**Background**

A small maker of furnishings wants an analogue table clock with a carrying handle, in the manner of a ship's engine-room clock. Buyers stand it on a shelf or desk, carry it from room to room in one hand, and sometimes hang it on a wall. It is read across a room, by hour, minute and second. About 2,000 will be made a year.

**Goals**

- The visible face is at least 125 mm across, behind a clear window that can be wiped with a damp cloth.
- The handle gives room for four fingers, at least 85 mm wide and 30 mm high.
- The clock stays upright on a surface that slopes 8 degrees in any direction.
- The owner changes the cell and sets the time from the back, without tools, through an opening of at least 90 by 90 mm. A dropped cell must stay within reach.
- One cell lasts at least a year.
- The clock keeps time to within a minute a month and has no audible tick in a quiet room.

**Constraints**

- Overall size, with everything that stands out: at most 230 mm wide, 285 mm high and 90 mm deep.
- Mass with cell: at most 2.3 kg.
- Power: one AA cell, 1.5 V, at most 14.5 mm in diameter and 50.5 mm long.
- Wall fixing: one screw with a 4 mm shank and an 8 mm head. Only soft material may touch the wall or the table.
- The handle and the wall fixing must each hold a steady pull of 90 N.
- Use is indoors, in dry, heated rooms with household dust.
- Processes and suppliers are open.

The designer's answer:

**What the brief asks of the structure**

The clock will weigh about 2 kg, or 20 N, so 90 N is more than four times its weight. Three cases count: lifting by the handle, hanging from one screw, and standing on a slope. The last sets the depth.

**Face, depth and case**

1. **Width: 203 mm.** The opening is 140 mm. Around it come eight M5 screws on a 152 mm circle, a 169 mm bezel, and four M6 screws on a 188 mm circle. An octagon 203 mm across flats holds them all. At the full 230 mm, the front, back, glass and dials (1.0 kg) would grow by 1.28 and the wall and rings (0.5 kg) by 1.13. That brings the clock to about 2.3 kg, with nothing left of the mass limit.

2. **Case depth: 62 mm.** A case that just covers the movement would be 35 mm deep. Its centre of mass would lie some 11 mm behind the front edge of the feet and 113 mm up: atan(11/113) = 5.6 degrees, which fails. At 62 mm the distance is about 21.5 mm, which gives 10.8 degrees. A 75 mm case would still fit the depth limit, but adds about 120 g of wall and well and puts the cell 42 mm down a hole instead of 29.

3. **Rolled wall and flat front.** A drawn shell needs a large die set for 2,000 a year. A folded box shows sharp corners and four seams. I roll a 1 mm steel strip to 21 mm corners, weld its ends underneath, and key a flat 1 mm front into its edge.

**Porthole: keeping screw force off the glass**

4. **Metal stop.** An M5 screw at 2 N m pulls 2 / (0.2 × 0.005) = 2,000 N. If the bezel pressed on the glass, eight such screws would flatten the foam and load a 2 mm disc. A 4 mm aluminium ring round the glass takes the force instead: 2,000 N on 56 mm² is 36 MPa. The glass feels only two foam gaskets, squeezed from 1.5 to 1 mm.

5. **Glass, not acrylic,** because it will be wiped for years. It weighs 81 g.

6. **Octagon plate.** It is 2 mm steel with a 3 mm wire bead round its edge, and carries the whole porthole as one unit. Four M6 screws hold it to the case front.

**Dials, hands and movement**

7. **Bought quartz movement, 56.4 mm square, with a sweep drive.** A stepping drive ticks every second. The shafts and the 60:1 and 12:1 gearing come with it.

8. **Dial 16 mm behind the octagon plate.** The bezel screws end 9 mm behind the plate, and the upper dial's face lies at 12.5 mm, so they clear by 3.5 mm. The lower dial is 1 mm aluminium on four M3 standoffs. The upper is 1.5 mm, raised 2 mm on spacers. Marks are engraved vees, meant to show under a single colour of paint.

9. **Hands of 0.5 mm aluminium.** The hour hand grips its tube by a drawn collar, the minute hand sits on two flats under a nut, and the seconds hand is staked to a bought hub. The hour and minute hands clear each other by 0.7 mm.

10. **Dust wall.** A rolled steel ring runs from the case front toward the dial and presses into 4 mm foam, squeezed to 2.7 mm.

**Reaching the cell**

11. **An open well, not a door.** The movement's back lies 29 mm inside the cover. A plain hole would let a dropped cell fall into the case, and a door adds a latch. A folded tray, 102 mm square inside, leads down to the movement, which stands through a 60 mm window with 1.8 mm to spare a side.

**Lifting and hanging**

12. **Fixed handle of 7.5 mm steel rod.** A central pull, taken as on a simple beam, gives 90 × 113 / 4 = 2,540 N mm, or 61 MPa in the rod. Pads 5 mm thick spread each leg over 44 mm of the 62 mm top, leaving 9 mm of free sheet at each end. M10 nuts round the legs are trim.

13. **Keyhole in the back cover.** The load runs from the wall through four folded tabs and M3 screws to the cover. Bearing on the wall screw is 90 / (4 × 1) = 22.5 MPa.

**Making 2,000 a year**

- Case front, back cover, octagon plate, pads: laser-cut steel.
- Case wall, spacer ring: laser-cut strip, rolled. The wall's tabs are folded first, with reliefs beside them. The ring has a gap so that it springs into place, and the gap is then welded.
- Well: laser-cut cross, eight bends, notched at the floor's corners.
- Bezel: spun from a ring blank with an inside radius of two thicknesses, then drilled.
- Handle, bead: bent cold. The bead's joint lies on a straight.
- Dials, glazing ring: laser-cut aluminium. The dials are then engraved.
- Hour and minute hands: two-station dies, for the collar and the close slot. Seconds hand: laser.
- Gaskets and dial seal: die-cut foam.
- Steel pieces are painted after welding, with threads masked.
- Bought: movement, cell, seconds hub, glass, screws, nuts, washers, spacers, standoffs, clinch nuts, felt and rubber feet.

**From bench to running clock**

1. Press clinch nuts into the wall's tabs. Slip nuts and pads on the handle, weld them, and weld the pads to the wall.
2. Press standoffs into the case front and tack in the spacer ring. Key the front into the wall, weld, grind and paint.
3. Weld the bead to the octagon plate and paint. Add glazing ring, gasket, glass, second gasket and bezel, then screws and lock nuts.
4. Bolt the porthole to the case.
5. Stick the seal on the lower dial and join the two dials. Fit the movement, then hour, minute and seconds hands at twelve.
6. Load the dial unit from behind and screw it to the standoffs.
7. Weld the well into the cover, paint, and screw the cover on. Add feet and cell.

**Check against the brief**

- Size: met; 203 wide, 255 high, 76.6 deep, over felt, screw heads and rubber feet, against 230, 285 and 90.
- Mass: met by calculation, about 2.0 kg against 2.3 (steel 1.6, aluminium 0.19, glass 0.08, bought parts the rest).
- Face: met, 140 mm against 125.
- Reading across a room: to be tested. The marks share the dial's colour, and only six serve the seconds; if they can't be read, they need dark paint and a finer seconds scale.
- Finger room: met; 96 mm between the trim nuts, with 35 mm of height across that whole width (85 and 30 asked).
- Slope: met by calculation, 10.8 degrees forward and about 19 backward. Forward is the weak direction; 8 is asked.
- Cell access and setting: the opening is met, 102 by 102 mm against 90 by 90, and the gaps are too narrow for a dropped cell. The setting wheel stands 1 mm proud of the movement's back. Changing the cell with bare fingers is to be tested, since it lies flush in its bay; if they can't lift it, it needs a pull ribbon.
- Cell life: to be tested. 0.2 mA × 8,760 h = 1.75 Ah, against about 2.5 Ah in an alkaline cell. Cell size is met: the bay is 14.6 by 53 mm, for 14.5 by 50.5.
- Timekeeping and noise: to be tested. I expect about a second a day.
- 90 N on handle and keyhole: not shown yet. The rod's 61 MPa and the keyhole's 22.5 are low against yields of 235 and 140, but bending of the 1 mm top and the tabs must be worked out, and the welds and tabs are to be tested.
- Wall screw: met; a 9 mm entry for the 8 mm head and a 4.5 mm slot for the 4 mm shank.
- Soft contact: met; felt below, rubber behind, 3 mm high over 2.35 mm screw heads.
- Wiping and dust: to be tested. The foam is no water seal; if damp gets in, the glass needs a silicone bead.

Trade-offs I accept: the glass laps the opening by only 2 mm, because the screws stand close to it, and the adhesive gaskets must keep it centred. The bezel nuts can be seen from about 18 degrees to one side. The dial has marks but no numerals. Not settled: the movement's back stays open to dust in the well, and needs a lid if the dust test fails.

design.py (build123d, millimetres) builds the pieces and their assembly, and ends with product, the parts list, where each made piece names the folder of its shop programs. Its other words: bodies: what moves as one, the first standing still; joins: how the copies of a body hold; joints: a tree, each at 0 in the pose drawn; flexible: thin and springy; order: each copy with the way it comes from, and how far; show: about six seconds of the product at work; set: formed after fitting; yearly: how many are made in a year; spec: the ratings, loads, sizes and flows of such a product.

FILE: design.py
"""Engine-room style quartz clock with a carry handle.

Flat pieces lie in XY with +z toward the reader of the clock; levels are measured that way from the case's front face.
"""
from math import cos, radians, sin, tan

from build123d import *


# Case
size = 203
height = 254
corner_r = 21
sheet = 1
case_depth = 62
seam_x, seam_gap = 40, 0.2  # butt weld underneath, between the felt pads
inside = size - 2 * sheet
front_play = 0.2  # a side
key_w, key_play = 20, 0.2  # four keys on the front's edge lie in notches of the wall, behind the octagon
felt_w, felt_t, felt_x, felt_in = 20, 1, 65, 1
centre_height = felt_t + size / 2

# Four tabs are folded in from the wall's rear edge, each with a clinch nut
tab_x, tab_w, tab_l, tab_bend, tab_corner, tab_hole_in = 65, 18, 16, 1, 3, 10
relief_w, relief_l = 1.5, 3.5
clinch_hole, tab_screw_l = 4.2, 5
tab_clear = 4.2  # takes up the scatter of the rolled wall
tab_reach = size / 2 - tab_hole_in

# The back cover lies on the wall's rear edge; the movement's back stands through the floor of a folded well in it
well_w, well_depth, well_flange, well_bend, well_corner = 104, 32, 16, 1, 3
hatch = well_w + 2 * well_bend  # the well drops in and centres on its bends
well_side, well_relief = well_w - 2 * sheet - 0.5, 2.5  # its corners close to a slit
movement_window, movement_window_r = 60, 4
keyhole_up, keyhole_d, keyhole_slot, keyhole_rise = 76, 9, 4.5, 10  # for a 4 mm wall screw
bumper_d, bumper_h, bumper_pitch = 10, 3, 160  # they keep the screw heads off the wall that the clock hangs on

# Porthole
plate_t = 2
sides = 8
half_side = 180 / sides  # the screws stand toward the octagon's corners
rim_d, rim_bend = 3, 4.5
rim_flats = size - rim_d
opening = 140
bezel_d, bezel_edge = 169, 3
bezel_circle = 152
m5, m5_clear, m6, m6_clear = 5, 5.5, 6, 6.4
bezel_screw_l, plate_screw_l, dial_screw_l = 16, 10, 8
plate_circle = 188
plate_screw_x, plate_screw_up = plate_circle / 2 * cos(radians(half_side)), plate_circle / 2 * sin(radians(half_side))
lens_d, lens_t, lens_room = 144, 2, 1
gasket_t, gasket_fitted = 1.5, 1  # soft pieces are drawn at their free thickness, into what squeezes them
gasket_d = lens_d + 2 * lens_room
glazing_t = lens_t + 2 * gasket_fitted
bezel_h, skirt_gap = glazing_t + sheet, 0.3  # the bezel seats on the glazing ring, its skirt just clear of the plate

# Dials
dial_depth, dial_step, inner_dial_t, outer_dial_t = 16, 2, 1, 1.5
standoff_circle = 183  # four clinch standoffs in the case front carry the dials
inner_dial_d, outer_dial_d, bush_hole = 196, 160, 8.2
ring_d, ring_gap = 168, 0.5  # the spacer ring is sprung into the case front, then its gap is welded
seal_d, seal_bore, seal_t, seal_fitted = 171, 163, 4, 2.7  # soft foam between spacer ring and dial
ring_h = dial_depth - seal_fitted
window_d = 78
dial_screw_pitch, m3, m3_clear = 90, 3, 3.4
tick_floor = 0.04
minute_circle, minute_tick, five_tick = 130, (2.1, 2.1), (3.6, 2.1)  # (radial, across)
seconds_circle, seconds_tick = 73, (6, 1.2)
minute_ticks, five_ticks, seconds_ticks = 60, 12, 6

# Standard 56 mm quartz movement, 5/16-32 bush, 11.1 mm I-shaft; heights from its front face
movement_w, movement_t = 56.4, 15.9
bush_d, bush_pitch, bush_top = 7.9, 0.8, 5
hour_d, hour_root_d, hour_seat, hour_top = 5, 5.6, 6.8, 8.3
minute_d, minute_flats, minute_pitch, minute_seat, minute_top = 4, 2.8, 0.5, 9, 11.1
pin_d, pin_top, pipe_bore = 0.9, 10.8, 2.2
seconds_ratio, hour_ratio, wheel_minutes = 60, 12, 40  # its train; minutes for a turn of the setting wheel
shaft_root, shaft_play = -2, 0.1
wheel_d, wheel_t, wheel_at = 12, 3, (-18, 8)
cell_d, cell_l, cell_at = 14.3, 50.3, (0, -19.5, -8.6)  # IEC LR6 (AA)
bay_l, bay_d, bay_mouth, contact_t, contact_press = 53, 14.6, 13.6, 0.3, 0.3
rubber_t, rubber_fitted, centre_washer_t, centre_nut_t, minute_nut_t = 1.5, 1.2, 0.5, 2, 1.5
movement_level = -dial_depth - inner_dial_t - rubber_fitted

hours, minutes = 10, 11
hour_angle, minute_angle = 30 * hours + minutes / 2, 6 * minutes
hand_tail = 13
hand_t = 0.5
hour_reach, hour_w, hour_boss = 38, 6.3, 8
minute_reach, minute_w, minute_boss = 63, 5.5, 8
seconds_reach, seconds_root, seconds_tip, seconds_boss = 38, 2.8, 0.8, 8.5
fan_l, fan_neck, fan_w, fan_crown, fan_hollow = 17, 3.2, 11.6, 0.8, 0.5
cap_d, cap_t = 7, 1.2
collar_bore, collar_h = hour_d - 0.05, 1  # the hour hand's drawn collar is pushed on the tube as far as its shoulder
slot_play = 0.05  # of the minute hand on its shaft
hub_bore, hub_grip, pipe_d, pipe_l = pin_d + 0.05, 5.2, 1.6, 6.8  # the bought seconds hub
slit_w, slit_l, pinch = 0.4, 4.5, 0.06  # its pipe is split, and closes on the pin at the mouth
hub_seat, hub_play, lip_d, lip_t = 3.2, 0.15, 4.2, 0.3  # its lip is staked over the hand
hour_level = hour_seat + collar_h
seconds_level = pin_top - hub_grip + pipe_l

# Handle
rod_d, handle_span, handle_bend = 7.5, 113, 17
pad_w, pad_t = 30, 5
pad_l, pad_corner = 44, 1
nut_core, nut_flats, nut_t = 8.5, 17, 8  # DIN 934 M10, slipped over the rod as trim; its idle thread is drawn at the core
leg_hole, leg_end = 7.8, 1.5  # each leg ends inside its pad, over a hole in the wall, with room for a plug weld
handle_rise = height - size - rod_d / 2


def plate_screw_places():
    return GridLocations(2 * plate_screw_x, 2 * plate_screw_up, 2, 2)


def bezel_screw_places():
    return PolarLocations(bezel_circle / 2, sides, half_side)


def dial_screw_places():
    return GridLocations(dial_screw_pitch, 0, 2, 1)


def standoff_places():
    return PolarLocations(standoff_circle / 2, 4, 45)


def tab_places():
    return GridLocations(2 * tab_x, 2 * tab_reach, 2, 2)


def make_tab():
    """Its root lies in the top wall, and its outer face on z = 0."""
    with BuildPart() as tab:
        with BuildSketch(Plane.YZ) as section:
            with Locations((size / 2, 0)):
                Rectangle(tab_l, sheet, align=(Align.MAX, Align.MIN))
                Rectangle(sheet, relief_l, align=(Align.MAX, Align.MIN))
            fillet(section.vertices().sort_by_distance((size / 2, 0))[0], tab_bend + sheet)
            fillet(section.vertices().sort_by_distance((inside / 2, sheet))[0], tab_bend)
        extrude(amount=tab_w / 2, both=True)
        fillet(tab.edges().filter_by(Axis.Z).group_by(Axis.Y)[0], tab_corner)
        with Locations((0, tab_reach)):
            Hole(clinch_hole / 2)
    return tab.part


def make_case_wall():
    tabs = [Rot(0, 0, turn) * Pos(side * tab_x, 0, -case_depth) for turn in (0, 180) for side in (-1, 1)]
    with BuildPart() as wall:
        with BuildSketch():
            RectangleRounded(size, size, corner_r)
            RectangleRounded(inside, inside, corner_r - sheet, mode=Mode.SUBTRACT)
            with Locations((seam_x, -size / 2)):
                Rectangle(seam_gap, 4 * sheet, mode=Mode.SUBTRACT)
        extrude(amount=-case_depth)
        with BuildSketch(Plane.XZ.offset(-size / 2)):
            with Locations((0, -case_depth / 2)), GridLocations(handle_span, 0, 2, 1):
                Circle(leg_hole / 2)
        extrude(amount=sheet, mode=Mode.SUBTRACT)
        with PolarLocations(size / 2, 4):
            Box(4 * sheet, key_w + key_play, 2 * sheet, mode=Mode.SUBTRACT)
        with Locations((0, 0, -case_depth)), GridLocations(2 * tab_x, size, 2, 2):
            Box(tab_w + 2 * relief_w, 4 * sheet, 2 * relief_l, mode=Mode.SUBTRACT)
        with Locations(*tabs):
            add(make_tab())
    return wall.part


def make_case_front():
    with BuildPart() as front:
        with BuildSketch():
            RectangleRounded(inside - 2 * front_play, inside - 2 * front_play, corner_r - sheet - front_play)
            with PolarLocations(size / 2, 4):
                Rectangle(2 * sheet, key_w, align=(Align.MAX, Align.CENTER))
            Circle(ring_d / 2, mode=Mode.SUBTRACT)
            with plate_screw_places():
                Circle(m6_clear / 2, mode=Mode.SUBTRACT)
            with standoff_places():
                Circle(clinch_hole / 2, mode=Mode.SUBTRACT)
        extrude(amount=sheet)
    return front.part


def make_back_cover():
    with BuildPart() as cover:
        with BuildSketch():
            RectangleRounded(size, size, corner_r)
            RectangleRounded(hatch, hatch, well_bend, mode=Mode.SUBTRACT)
            with tab_places():
                Circle(tab_clear / 2, mode=Mode.SUBTRACT)
            with Locations((0, keyhole_up)):
                Circle(keyhole_d / 2, mode=Mode.SUBTRACT)
            with Locations((0, keyhole_up + keyhole_rise / 2)):
                SlotCenterToCenter(keyhole_rise, keyhole_slot, rotation=90, mode=Mode.SUBTRACT)
        extrude(amount=sheet)
    return cover.part


def make_well():
    """Its four flanges bear on the cover's outside, z = 0."""
    x, tip = well_w / 2, well_w / 2 + well_flange
    with BuildPart() as well:
        for plane in Plane.XZ, Plane.YZ:
            with BuildSketch(plane):
                with BuildLine() as outside:
                    Polyline((-tip, 0), (-x, 0), (-x, well_depth), (x, well_depth), (x, 0), (tip, 0))
                    fillet(outside.vertices().group_by(Axis.Y)[-1], well_bend + sheet)
                    fillet(outside.vertices().group_by(Axis.Y)[0].sort_by(Axis.X)[1:3], well_bend)
                    offset(amount=sheet, side=Side.RIGHT)
                make_face()
            extrude(amount=well_side / 2, both=True)
        fillet(well.edges().filter_by(Axis.Z).sort_by_distance((0, 0, 0))[-8:], well_corner)
        with Locations((0, 0, well_depth)), GridLocations(well_w, well_w, 2, 2):
            Box(2 * well_relief, 2 * well_relief, 2 * well_relief, mode=Mode.SUBTRACT)
        with BuildSketch():
            RectangleRounded(movement_window, movement_window, movement_window_r)
        extrude(amount=well_depth, mode=Mode.SUBTRACT)
    return well.part


def make_bumper():
    with BuildPart() as bumper:
        with BuildSketch(Plane.XY.reverse()):
            Circle(bumper_d / 2)
        extrude(amount=bumper_h, taper=15)
    return bumper.part


def make_octagon_plate():
    with BuildPart() as plate:
        with BuildSketch() as outline:
            RegularPolygon(size / 2, sides, major_radius=False, rotation=half_side)
            fillet(outline.vertices(), rim_bend + rim_d / 2)
            Circle(opening / 2, mode=Mode.SUBTRACT)
        extrude(amount=plate_t)
        with plate_screw_places():
            Hole(m6_clear / 2)
        with bezel_screw_places():
            Hole(m5_clear / 2)
    return plate.part


def make_rim():
    """A wire bead round the plate, its ends butted in the middle of one side."""
    corners = [place.position for place in PolarLocations(rim_flats / 2 / cos(radians(half_side)), sides, half_side - 90)]
    with BuildPart() as rim:
        with BuildLine() as path:
            FilletPolyline((seam_gap / 2, -rim_flats / 2), *corners, (-seam_gap / 2, -rim_flats / 2), radius=rim_bend)
        with BuildSketch(Plane((seam_gap / 2, -rim_flats / 2), z_dir=(1, 0, 0))):
            Circle(rim_d / 2)
        sweep(path=path.wire())
    return rim.part


def make_bezel():
    with BuildPart() as bezel:
        with BuildSketch(Plane.XY.offset(skirt_gap)):
            Circle(bezel_d / 2)
        extrude(amount=bezel_h - skirt_gap)
        fillet(bezel.edges().sort_by(Axis.Z)[-1], bezel_edge)
        offset(amount=-sheet, openings=bezel.faces().sort_by(Axis.Z)[0])
        Hole(opening / 2)
        with bezel_screw_places():
            Hole(m5_clear / 2)
    return bezel.part


def make_ring(outer, bore, thickness):
    """Washers, spacers and other plain rings."""
    with BuildPart() as ring:
        with BuildSketch():
            Circle(outer / 2)
            Circle(bore / 2, mode=Mode.SUBTRACT)
        extrude(amount=thickness)
    return ring.part


def make_gasket():
    return make_ring(gasket_d, opening, gasket_t)


def make_dial_seal():
    return make_ring(seal_d, seal_bore, seal_t)


def make_lens():
    with BuildPart() as lens:
        Cylinder(lens_d / 2, lens_t, align=(Align.CENTER, Align.CENTER, Align.MIN))
    return lens.part


def make_glazing_ring():
    """A metal stop round the lens: it takes the force of the bezel screws, tightened to 2 N m, off the glass."""
    with BuildPart() as ring:
        with BuildSketch():
            Circle(bezel_d / 2 - bezel_edge)
            Circle(gasket_d / 2, mode=Mode.SUBTRACT)
            with bezel_screw_places():
                Circle(m5_clear / 2, mode=Mode.SUBTRACT)
                Rectangle(m5_clear, m5_clear, align=(Align.MAX, Align.CENTER), mode=Mode.SUBTRACT)
        extrude(amount=glazing_t)
    return ring.part


def make_spacer_ring():
    with BuildPart() as ring:
        add(make_ring(ring_d, ring_d - 2 * sheet, ring_h))
        with Locations((0, -ring_d / 2)):
            Box(ring_gap, 4 * sheet, 2 * ring_h, mode=Mode.SUBTRACT)
    return ring.part


def make_tick(length, width):
    """The groove of one tick, below z = 0."""
    with BuildPart() as tick:
        with BuildSketch(Plane.XY.reverse()):
            Rectangle(length, width)
        extrude(amount=(width - tick_floor) / 2, taper=45)
    return tick.part


def make_outer_dial():
    with BuildPart() as dial:
        add(make_ring(outer_dial_d, window_d, outer_dial_t))
        with dial_screw_places():
            Hole(m3_clear / 2)
        with Locations((0, 0, outer_dial_t)):
            with PolarLocations(minute_circle / 2, minute_ticks):
                add(make_tick(*minute_tick), mode=Mode.SUBTRACT)
            with PolarLocations(minute_circle / 2, five_ticks):
                add(make_tick(*five_tick), mode=Mode.SUBTRACT)
    return dial.part


def make_inner_dial():
    with BuildPart() as dial:
        add(make_ring(inner_dial_d, bush_hole, inner_dial_t))
        with dial_screw_places():
            Hole(m3_clear / 2)
        with standoff_places():
            Hole(m3_clear / 2)
        with Locations((0, 0, inner_dial_t)), PolarLocations(seconds_circle / 2, seconds_ticks):
            add(make_tick(*seconds_tick), mode=Mode.SUBTRACT)
    return dial.part


def make_hour_hand():
    with BuildPart() as hand:
        with BuildSketch():
            with Locations((0, -hand_tail)):
                Rectangle(hour_w, hand_tail + hour_reach, align=(Align.CENTER, Align.MIN))
            Circle(hour_boss / 2)
        extrude(amount=hand_t)
        Cylinder((collar_bore + hand_t) / 2, collar_h, align=(Align.CENTER, Align.CENTER, Align.MAX))
        Hole(collar_bore / 2)
    return hand.part


def make_minute_hand():
    with BuildPart() as hand:
        with BuildSketch():
            with Locations((0, -hand_tail)):
                Rectangle(minute_w, hand_tail + minute_reach, align=(Align.CENTER, Align.MIN))
            Circle(minute_boss / 2)
        extrude(amount=hand_t)
        with BuildSketch():  # keys on the I-shaft's two flats
            Circle((minute_d + slot_play) / 2)
            Rectangle(minute_flats + slot_play, minute_boss, mode=Mode.INTERSECT)
        extrude(amount=hand_t, mode=Mode.SUBTRACT)
    return hand.part


def make_seconds_hand():
    with BuildPart() as hand:
        with BuildSketch() as outline:
            with BuildLine():
                neck = Line((-fan_neck / 2, -seconds_boss / 3), (fan_neck / 2, -seconds_boss / 3))
                SagittaArc((fan_w / 2, -fan_l), neck @ 1, fan_hollow)
                SagittaArc(neck @ 0, (-fan_w / 2, -fan_l), fan_hollow)
                ThreePointArc((fan_w / 2, -fan_l), (0, -fan_l - fan_crown), (-fan_w / 2, -fan_l))
            make_face()
            fillet(outline.vertices().group_by(Axis.Y)[0], fan_crown)
            Polygon((-seconds_root / 2, 0), (seconds_root / 2, 0), (seconds_tip / 2, seconds_reach), (-seconds_tip / 2, seconds_reach), align=None)
            Circle(seconds_boss / 2)
            Circle((hub_seat + hub_play) / 2, mode=Mode.SUBTRACT)
        extrude(amount=hand_t)
    return hand.part


def make_stepped(steps):
    """A round piece from (diameter, bottom, top) of each step."""
    with BuildPart() as piece:
        for diameter, bottom, top in steps:
            with BuildSketch(Plane.XY.offset(bottom)):
                Circle(diameter / 2)
            extrude(amount=top - bottom)
    return piece.part


def make_seconds_hub():
    """The hand lies on z = 0, under the cap. The pin bottoms in the bore, and the jaws grip it at the mouth."""
    root = slit_l - pipe_l
    with BuildPart() as hub:
        add(make_stepped([(pipe_d, root, 0), (lip_d, -lip_t, 0), (hub_seat, 0, hand_t), (cap_d, hand_t, hand_t + cap_t)]))
        fillet(hub.edges().sort_by(Axis.Z)[-1], cap_t / 2)
        with Locations(Plane.XY.offset(root).reverse()):
            Hole(hub_bore / 2, hub_grip - slit_l)
        with BuildSketch(Plane.XZ):
            Polygon((hub_bore / 2, root), (hub_bore / 2 - pinch, -pipe_l), (pipe_d / 2 - pinch, -pipe_l), (pipe_d / 2, root), align=None)
        revolve(axis=Axis.Z)
        with Locations((0, 0, -pipe_l)):
            Box(hub_seat, slit_w, 2 * slit_l, mode=Mode.SUBTRACT)
    return hub.part


def make_handle():
    """Stands on the case's top face, z = 0."""
    x = handle_span / 2
    with BuildPart() as handle:
        with BuildLine() as path:
            FilletPolyline((-x, 0, leg_end), (-x, 0, handle_rise), (x, 0, handle_rise), (x, 0, leg_end), radius=handle_bend)
        with BuildSketch(Plane.XY.offset(leg_end)), Locations((-x, 0)):
            Circle(rod_d / 2)
        sweep(path=path.wire())
    return handle.part


def make_pad():
    with BuildPart() as pad:
        with BuildSketch():
            RectangleRounded(pad_w, pad_l, pad_corner)
            Circle(leg_hole / 2, mode=Mode.SUBTRACT)
        extrude(amount=pad_t)
    return pad.part


def make_felt_pad():
    with BuildPart() as felt:
        with BuildSketch():
            RectangleRounded(felt_w, felt_w, 2)
        extrude(amount=felt_t)
    return felt.part


def make_nut(thread, flats, thickness, insert=0):
    """A hexagon nut with 30 degree chamfers, and perhaps a crown with a nylon insert."""
    corner = flats / 2 / cos(radians(30))
    drop = (corner - flats / 2) * tan(radians(30))
    with BuildPart() as nut:
        with BuildSketch(Plane.XZ):
            Polygon((thread / 2, 0), (flats / 2, 0), (corner, drop), (corner, thickness - drop), (flats / 2, thickness), (thread / 2, thickness), align=None)
        revolve(axis=Axis.Z)
        with BuildSketch():
            RegularPolygon(corner, 6)
        extrude(amount=thickness, mode=Mode.INTERSECT)
        if insert:
            add(make_ring(flats - 0.8, thread, insert).moved(Pos(0, 0, thickness)))
    return nut.part


def make_clinch_nut():
    """Its body stands on the sheet, z = 0."""
    with BuildPart() as nut:
        add(make_stepped([(clinch_hole, -0.9, 0), (6.3, 0, 1.5)]))
        Hole(m3 / 2)
    return nut.part


def make_screw(thread, length, head_d, head_h, cross=0, slot=0, skirt=0.6, collar=0):
    """A dome-headed screw with a cross recess, a slot or both, and perhaps a collar under the dome."""
    with BuildPart() as screw:
        with BuildSketch(Plane.XZ):
            with BuildLine():
                Polyline((0, head_h), (0, -length), (thread / 2, -length), (thread / 2, 0), (head_d / 2, 0), (head_d / 2, skirt))
                TangentArc((0, head_h), (head_d / 2, skirt), tangent=(1, 0))
            make_face()
        revolve(axis=Axis.Z)
        if collar:
            Cylinder(collar / 2, skirt, align=(Align.CENTER, Align.CENTER, Align.MIN))
        if cross:
            for side in Plane.XZ, Plane.YZ:
                with BuildSketch(side):
                    Polygon((-cross / 2, head_h), (-cross / 6, skirt / 2), (cross / 6, skirt / 2), (cross / 2, head_h), align=None)
                extrude(amount=thread / 8, both=True, mode=Mode.SUBTRACT)
        if slot:
            with Locations((0, 0, head_h)):
                Box(head_d, slot, head_h, mode=Mode.SUBTRACT)
    return screw.part


def make_movement():
    """The bought movement's housing and bush, with the cell bay and the setting wheel's recess in its back."""
    with BuildPart() as housing:
        with BuildSketch():
            RectangleRounded(movement_w, movement_w, 3)
        extrude(amount=-movement_t)
        add(make_stepped([(bush_d, 0, bush_top)]))
        add(make_stepped([(hour_root_d + shaft_play, shaft_root, bush_top)]), mode=Mode.SUBTRACT)
        with BuildSketch(Plane.YZ), Locations(cell_at[1:]):
            Circle(bay_d / 2)
            Rectangle(bay_mouth, movement_t, align=(Align.CENTER, Align.MAX))
        extrude(amount=bay_l / 2, both=True, mode=Mode.SUBTRACT)
        with Locations((*wheel_at, -movement_t)):
            Cylinder((wheel_d + shaft_play) / 2, 2 * (wheel_t - 1), mode=Mode.SUBTRACT)
    return housing.part


def make_hour_tube():
    with BuildPart() as tube:
        add(make_stepped([(hour_root_d, shaft_root, hour_seat), (hour_d, hour_seat, hour_top)]))
        Hole((minute_d + shaft_play) / 2)
        chamfer(tube.faces().sort_by(Axis.Z)[-1].outer_wire().edges(), 0.2)
    return tube.part


def make_minute_shaft():
    with BuildPart() as shaft:
        add(make_ring(minute_d, pipe_bore, minute_top - shaft_root).moved(Pos(0, 0, shaft_root)))
        with BuildSketch(Plane.XY.offset(minute_seat)), GridLocations(minute_flats + minute_d, 0, 2, 1):
            Rectangle(minute_d, minute_d)
        extrude(amount=minute_top, mode=Mode.SUBTRACT)
    return shaft.part


def make_setting_wheel():
    with BuildPart() as wheel:
        add(make_stepped([(wheel_d, -1, wheel_t - 1)]))
        with PolarLocations(wheel_d / 2, 16):
            Hole(0.5)
    return wheel.part


def make_contact():
    """A leaf that stands on the bay's end wall, x = 0, and bows toward the cell."""
    bow = (bay_l - cell_l) / 2 + contact_press
    with BuildPart() as contact:
        with BuildSketch(Plane.XZ):
            Polygon((0, -5), (bow - contact_t, -1), (bow - contact_t, 1), (0, 3), (0, 5),
                    (contact_t, 5), (contact_t, 3), (bow, 1), (bow, -1), (contact_t, -5), align=None)
        extrude(amount=2.5, both=True)
    return contact.part


def make_cell():
    return make_stepped([(cell_d, 0, cell_l - 1.2), (5.1, cell_l - 1.2, cell_l)])


def at(level, place=Location()):
    """A place on the clock's face, so far in front of the case."""
    return Location((0, 0, centre_height), (90, 0, 0)) * Pos(0, 0, level) * place


if __name__ == "__main__":
    flip = Rot(180, 0, 0)
    movement = at(movement_level)
    top = Pos(0, case_depth / 2, felt_t + size)
    legs = [top * Pos(side * handle_span / 2, 0, 0) for side in (-1, 1)]
    feet = [Pos(0, case_depth / 2) * place for place in GridLocations(2 * felt_x, case_depth - felt_w - 2 * felt_in, 2, 2)]
    dial_seats = [at(-dial_depth, place) for place in standoff_places()]
    cover_seats = [at(-case_depth, place) for place in tab_places()]
    hour, minute = Rot(0, 0, -hour_angle), Rot(0, 0, -minute_angle)
    bay = movement * Pos(cell_at)

    gasket, pad, contact = make_gasket(), make_pad(), make_contact()
    felt_pad, bumper, clinch_nut = make_felt_pad(), make_bumper(), make_clinch_nut()
    dial_screw = make_screw(m3, dial_screw_l, 6.3, 1.9, slot=0.8)  # JIS B 1101 binding head
    tab_screw = make_screw(m3, tab_screw_l, 5.6, 2.35, cross=3, skirt=0.7, collar=7.5)  # DIN 967
    bezel_screw = make_screw(m5, bezel_screw_l, 9, 3.6, cross=6, skirt=1.4, collar=11.5)  # DIN 967
    plate_screw = make_screw(m6, plate_screw_l, 13, 3, cross=6.5, slot=1.2)  # NF E 25-129 mushroom head
    dial_nut, plate_nut = make_nut(m3, 5.5, 2.4), make_nut(m6, 10, 5.2)  # ISO 4032
    bezel_nut = make_nut(m5, 8, 4.7, insert=1.5)  # ISO 7040
    handle_nut = make_nut(nut_core, nut_flats, nut_t)
    standoff, dial_spacer = make_ring(clinch_hole, m3, dial_depth), make_ring(7, 3.2, dial_step)

    assembly = Compound(children=[
        at(0) * make_case_wall(),  # Case wall-1
        at(-sheet) * make_case_front(),  # Case front-1
        *[place * standoff for place in dial_seats],  # Standoff
        *[place * Pos(0, 0, sheet) * clinch_nut for place in cover_seats],  # Clinch nut
        at(-case_depth - sheet) * make_back_cover(),  # Back cover-1
        at(-case_depth - sheet) * make_well(),  # Well-1
        *[at(-case_depth - sheet, place) * bumper for place in GridLocations(bumper_pitch, bumper_pitch, 2, 2)],  # Bumper

        *[place * Pos(0, 0, -sheet) * flip * tab_screw for place in dial_seats + cover_seats],  # Tab screw
        *[place * felt_pad for place in feet],  # Felt pad
        top * make_handle(),  # Handle-1
        *[leg * pad for leg in legs],  # Pad
        *[leg * Pos(0, 0, pad_t) * Rot(0, 0, 30) * handle_nut for leg in legs],  # Handle nut
        at(0) * make_octagon_plate(),  # Octagon plate-1
        at(plate_t + rim_d / 2) * Rot(0, 0, 180) * make_rim(),  # Rim-1
        *[at(plate_t, place) * plate_screw for place in plate_screw_places()],  # Plate screw
        *[at(-sheet, place) * flip * plate_nut for place in plate_screw_places()],  # Plate nut
        at(plate_t) * make_glazing_ring(),  # Glazing ring-1
        *[at(level) * gasket for level in (plate_t, plate_t + glazing_t - gasket_t)],  # Gasket
        at(plate_t + gasket_fitted) * make_lens(),  # Lens-1
        at(plate_t) * make_bezel(),  # Bezel-1
        *[at(plate_t + bezel_h, place) * bezel_screw for place in bezel_screw_places()],  # Bezel screw
        *[at(0, place) * flip * bezel_nut for place in bezel_screw_places()],  # Bezel nut
        at(-ring_h) * make_spacer_ring(),  # Spacer ring-1
        at(-dial_depth) * make_dial_seal(),  # Dial seal-1
        at(-dial_depth - inner_dial_t) * make_inner_dial(),  # Inner dial-1
        at(-dial_depth + dial_step) * make_outer_dial(),  # Outer dial-1
        *[at(-dial_depth, place) * dial_spacer for place in dial_screw_places()],  # Dial spacer
        *[at(-dial_depth + dial_step + outer_dial_t, place) * Rot(0, 0, 90) * dial_screw for place in dial_screw_places()],  # Dial screw
        *[at(-dial_depth - inner_dial_t, place) * flip * dial_nut for place in dial_screw_places()],  # Dial nut
        movement * make_movement(),  # Movement-1
        movement * make_hour_tube(),  # Hour tube-1
        movement * minute * make_minute_shaft(),  # Minute shaft-1
        movement * make_stepped([(pipe_bore - shaft_play, shaft_root, bush_top), (pin_d, bush_top, pin_top)]),  # Seconds pin-1
        movement * Pos(*wheel_at, -movement_t) * make_setting_wheel(),  # Setting wheel-1
        *[bay * Rot(0, 0, turn) * Pos(-bay_l / 2, 0, 0) * contact for turn in (0, 180)],  # Cell contact
        bay * Rot(0, 90, 0) * Pos(0, 0, -cell_l / 2) * make_cell(),  # Cell-1
        movement * make_ring(22, bush_hole, rubber_t),  # Rubber washer-1
        at(-dial_depth) * make_ring(12, bush_hole, centre_washer_t),  # Centre washer-1
        at(-dial_depth + centre_washer_t) * make_nut(bush_d, 10, centre_nut_t),  # Centre nut-1
        movement * Pos(0, 0, hour_level) * hour * make_hour_hand(),  # Hour hand-1
        movement * Pos(0, 0, minute_seat) * minute * make_minute_hand(),  # Minute hand-1
        movement * Pos(0, 0, minute_seat + hand_t) * make_ring(7, minute_d, minute_nut_t),  # Minute nut-1
        movement * Pos(0, 0, seconds_level) * make_seconds_hub(),  # Seconds hub-1
        movement * Pos(0, 0, seconds_level) * make_seconds_hand(),  # Seconds hand-1
    ])


def copies(name, first, last=None):
    return [f"{name}-{n}" for n in (range(first, last + 1) if last else range(1, first + 1))]


def made(name, material, finish, **more):
    return {name: {"folder": name.lower().replace(" ", "_"), "material": material, "finish": finish, **more}}


def thread(male, d, pitch, start, end):
    return {"male": male, "d": d, "pitch": pitch, "from": [0, 0, start], "to": [0, 0, end]}


def put(names, way=None, travel=30):
    return {"put": names if isinstance(names, list) else [names], **({"from": way, "travel": travel} if way else {})}


def shaft(name, x=0, up=0):
    return {"name": name, "type": "hinge", "on": "case", "moves": name, "at": [x, -movement_level, centre_height + up], "axis": BACK}


def advance(run, wound, seconds):
    """The hands after so many minutes of running, and so many more put on with the setting wheel while the clutch slips."""
    turn = 360 * (run + wound) / seconds_ratio
    move = {"seconds": 360 * run, "minutes": turn, "hours": turn / hour_ratio, "setting": -360 * wound / wheel_minutes}
    return {"move": move, "seconds": seconds, "steady": True}


BLACK, RED = "#242224 paint", "#d8232a paint"
STEEL, PLATE, ALUMINIUM = "steel DC01", "mild steel S235", "aluminium 5052-H32"
UNIT = "quartz sweep clock movement 1.5 V, 56 mm, 11.1 mm I-shaft"
FRONT, BACK, ABOVE, BELOW = [0, -1, 0], [0, 1, 0], [0, 0, 1], [0, 0, -1]
unit_parts = ["Movement-1", "Hour tube-1", "Minute shaft-1", "Seconds pin-1", "Setting wheel-1", *copies("Cell contact", 2)]

product = {
    "name": "Engine-room style quartz clock with carry handle",
    "yearly": 2000,
    "pieces": {
        **made("Case wall", STEEL, BLACK),
        **made("Case front", STEEL, BLACK),
        **made("Back cover", STEEL, BLACK),
        **made("Well", STEEL, BLACK),
        **made("Handle", PLATE, RED),
        **made("Pad", PLATE, BLACK),
        **made("Octagon plate", STEEL, BLACK),
        **made("Rim", PLATE, BLACK),
        **made("Glazing ring", ALUMINIUM, "aluminium"),
        **made("Gasket", "foam", "black foam"),
        **made("Bezel", STEEL, BLACK),
        **made("Spacer ring", STEEL, BLACK),
        **made("Dial seal", "foam", "black foam"),
        **made("Inner dial", ALUMINIUM, "#bf9f6e paint"),
        **made("Outer dial", ALUMINIUM, "#d0b08a paint"),
        **made("Hour hand", ALUMINIUM, BLACK),
        **made("Minute hand", ALUMINIUM, BLACK),
        **made("Seconds hand", ALUMINIUM, RED),
        "Seconds hub": {"bought": "push-on seconds hand bush, capped, split for a 0.9 pin", "material": "brass C260", "finish": RED, "set": True, "flexible": True},
        "Handle nut": {"bought": "hexagon nut DIN 934 M10, unplated", "material": PLATE, "finish": RED},
        "Lens": {"bought": "float glass disc 144 x 2, ground edge", "material": "glass", "finish": "clear", "grams": 81},
        "Bezel screw": {"bought": "pan head screw with collar DIN 967 M5x16", "material": "steel", "finish": "blackened steel", "threads": [thread(True, m5, 0.8, 0, -bezel_screw_l)]},
        "Plate screw": {"bought": "mushroom head screw M6x10, cross and slot", "material": "steel", "finish": "blackened steel", "threads": [thread(True, m6, 1, 0, -plate_screw_l)]},
        "Dial screw": {"bought": "slotted binding head screw M3x8, brass", "material": "brass", "finish": "brass", "threads": [thread(True, m3, 0.5, 0, -dial_screw_l)]},
        "Tab screw": {"bought": "pan head screw with collar DIN 967 M3x5", "material": "steel", "finish": "blackened steel", "threads": [thread(True, m3, 0.5, 0, -tab_screw_l)]},
        "Bezel nut": {"bought": "ISO7040 M5", "finish": "blackened steel"},
        "Plate nut": {"bought": "ISO4032 M6"},
        "Dial nut": {"bought": "ISO4032 M3"},
        "Standoff": {"bought": f"STANDOFF M3x{dial_depth}"},
        "Clinch nut": {"bought": "CLINCH M3"},
        "Bumper": {"bought": f"FOOT {bumper_d}x{bumper_h}"},
        "Felt pad": {"bought": "self-adhesive felt pad 20 x 20 x 1", "material": "felt", "finish": "black felt"},
        "Dial spacer": {"bought": "nylon spacer 7 x 3.2 x 2", "material": "PA6", "finish": "black plastic"},
        "Movement": {"bought": UNIT, "material": "ABS", "finish": "black plastic", "grams": 22, "threads": [thread(True, bush_d, bush_pitch, bush_top, 0)]},
        "Hour tube": {"bought": UNIT, "material": "acetal (POM)", "finish": "white plastic"},
        "Minute shaft": {"bought": UNIT, "material": "brass", "finish": "brass", "threads": [thread(True, minute_d, minute_pitch, minute_top, minute_seat)]},
        "Seconds pin": {"bought": UNIT, "material": "steel", "finish": "steel"},
        "Setting wheel": {"bought": UNIT, "material": "acetal (POM)", "finish": "red plastic"},
        "Cell contact": {"bought": UNIT, "material": "spring steel", "finish": "nickel", "flexible": True},
        "Cell": {"bought": "CELL AA"},
        "Rubber washer": {"bought": "rubber washer 22 x 8.2 x 1.5", "material": "rubber", "finish": "black rubber"},
        "Centre washer": {"bought": "brass washer 12 x 8.2 x 0.5", "material": "brass", "finish": "brass"},
        "Centre nut": {"bought": "brass hexagon nut 5/16-32, thin", "material": "brass", "finish": "brass", "threads": [thread(False, bush_d, bush_pitch, 0, centre_nut_t)]},
        # Drawn without its knurl
        "Minute nut": {"bought": "knurled open hand nut M4x0.5", "material": "brass", "finish": "brass", "threads": [thread(False, minute_d, minute_pitch, 0, minute_nut_t)]},
    },
    "bodies": {
        "case": ["Case wall-1"],
        "seconds": ["Seconds pin-1", "Seconds hub-1", "Seconds hand-1"],
        "minutes": ["Minute shaft-1", "Minute hand-1", "Minute nut-1"],
        "hours": ["Hour tube-1", "Hour hand-1"],
        "setting": ["Setting wheel-1"],
    },
    "joins": [
        ["Case front-1", "Case wall-1", "weld"],  # TIG stitches, face down on the bench; beads are ground flush and edges brushed by hand
        ["Spacer ring-1", "Case front-1", "weld"],  # four TIG tacks, between the standoffs
        *[[name, "Case front-1", "press"] for name in copies("Standoff", 4)],
        *[[name, "Case wall-1", "press"] for name in copies("Clinch nut", 4)],
        *[[pad, "Handle-1", "weld"] for pad in copies("Pad", 2)],  # plug welds from below
        *[[nut, pad, "weld"] for nut, pad in zip(copies("Handle nut", 2), copies("Pad", 2))],  # tacks; their beads are not drawn
        *[[pad, "Case wall-1", "weld"] for pad in copies("Pad", 2)],  # a tack at each corner and a plug weld from inside, not drawn
        ["Well-1", "Back cover-1", "weld"],  # two spot welds in each flange
        *[[name, "Case wall-1", "glue"] for name in copies("Felt pad", 4)],
        *[[name, "Back cover-1", "glue"] for name in copies("Bumper", 4)],
        ["Rim-1", "Octagon plate-1", "weld"],  # TIG tacks; the rim's butted ends are welded too
        *[[name, "Lens-1", "glue"] for name in copies("Gasket", 2)],  # self-adhesive glazing foam
        ["Dial seal-1", "Inner dial-1", "glue"],  # self-adhesive too
        ["Cell-1", "Movement-1", "snap"],  # past the lips of its bay
        ["Seconds hub-1", "Seconds hand-1", "stake"],  # cold
        ["Hour hand-1", "Hour tube-1", "press"],
        ["Seconds hub-1", "Seconds pin-1", "clamp"],  # two jaws, sprung open by the pin
    ],
    # The four shafts are not free: the movement's motor drives them through its own 60:1 and 12:1 train and slipping clutch.
    "joints": [shaft("seconds"), shaft("minutes"), shaft("hours"), shaft("setting", *wheel_at)],
    "order": [
        put("Case wall-1"),
        put(copies("Clinch nut", 4), FRONT, 10),
        {"group": "handle", "steps": [put("Handle-1"), put(copies("Handle nut", 2), BELOW), put(copies("Pad", 2), BELOW)]},
        put("@handle", ABOVE),
        {"group": "front", "steps": [put("Case front-1"), put(copies("Standoff", 4), FRONT), put("Spacer ring-1", BACK)]},
        put("@front", FRONT),
        {"group": "porthole", "steps": [
            put("Octagon plate-1"),
            *[put(name, FRONT) for name in ("Rim-1", "Glazing ring-1", "Gasket-1", "Lens-1", "Gasket-2", "Bezel-1")],
            put(copies("Bezel screw", sides), FRONT),
            put(copies("Bezel nut", sides), BACK)]},
        put("@porthole", FRONT),
        put(copies("Plate screw", 4), FRONT),
        put(copies("Plate nut", 4), BACK, 70),
        {"group": "seconds hand", "steps": [put("Seconds hand-1"), put("Seconds hub-1", FRONT)]},
        {"group": "dial", "steps": [
            put("Inner dial-1"),
            put("Dial seal-1", FRONT),
            put(copies("Dial spacer", 2), FRONT),
            put("Outer dial-1", FRONT),
            put(copies("Dial screw", 2), FRONT),
            put(copies("Dial nut", 2), BACK),
            put("Rubber washer-1", BACK),
            put(unit_parts, BACK),
            *[put(name, FRONT) for name in ("Centre washer-1", "Centre nut-1", "Hour hand-1", "Minute hand-1", "Minute nut-1", "@seconds hand")]]},
        put("@dial", BACK, 80),
        put(copies("Tab screw", 4), BACK, 70),
        {"group": "back", "steps": [put("Back cover-1"), put("Well-1", BACK, 40), put(copies("Bumper", 4), BACK)]},
        put("@back", BACK, 40),
        put(copies("Tab screw", 5, 8), BACK),
        put(copies("Felt pad", 4), BELOW),
        put("Cell-1", BACK, 60),
    ],
    "show": [advance(1, 0, 3), advance(2, 120, 3)],
    "spec": {
        "size": [size, 76, felt_t + height],
        "volts": 1.5,
        "loads": [{"on": "Handle-1", "newtons": 90, "way": ABOVE, "at": [0, case_depth / 2, felt_t + height - rod_d]},
                  {"on": "Back cover-1", "newtons": 90, "way": ABOVE, "at": [0, case_depth + sheet / 2, centre_height + keyhole_up + keyhole_rise + keyhole_slot / 2]}],
    },
}
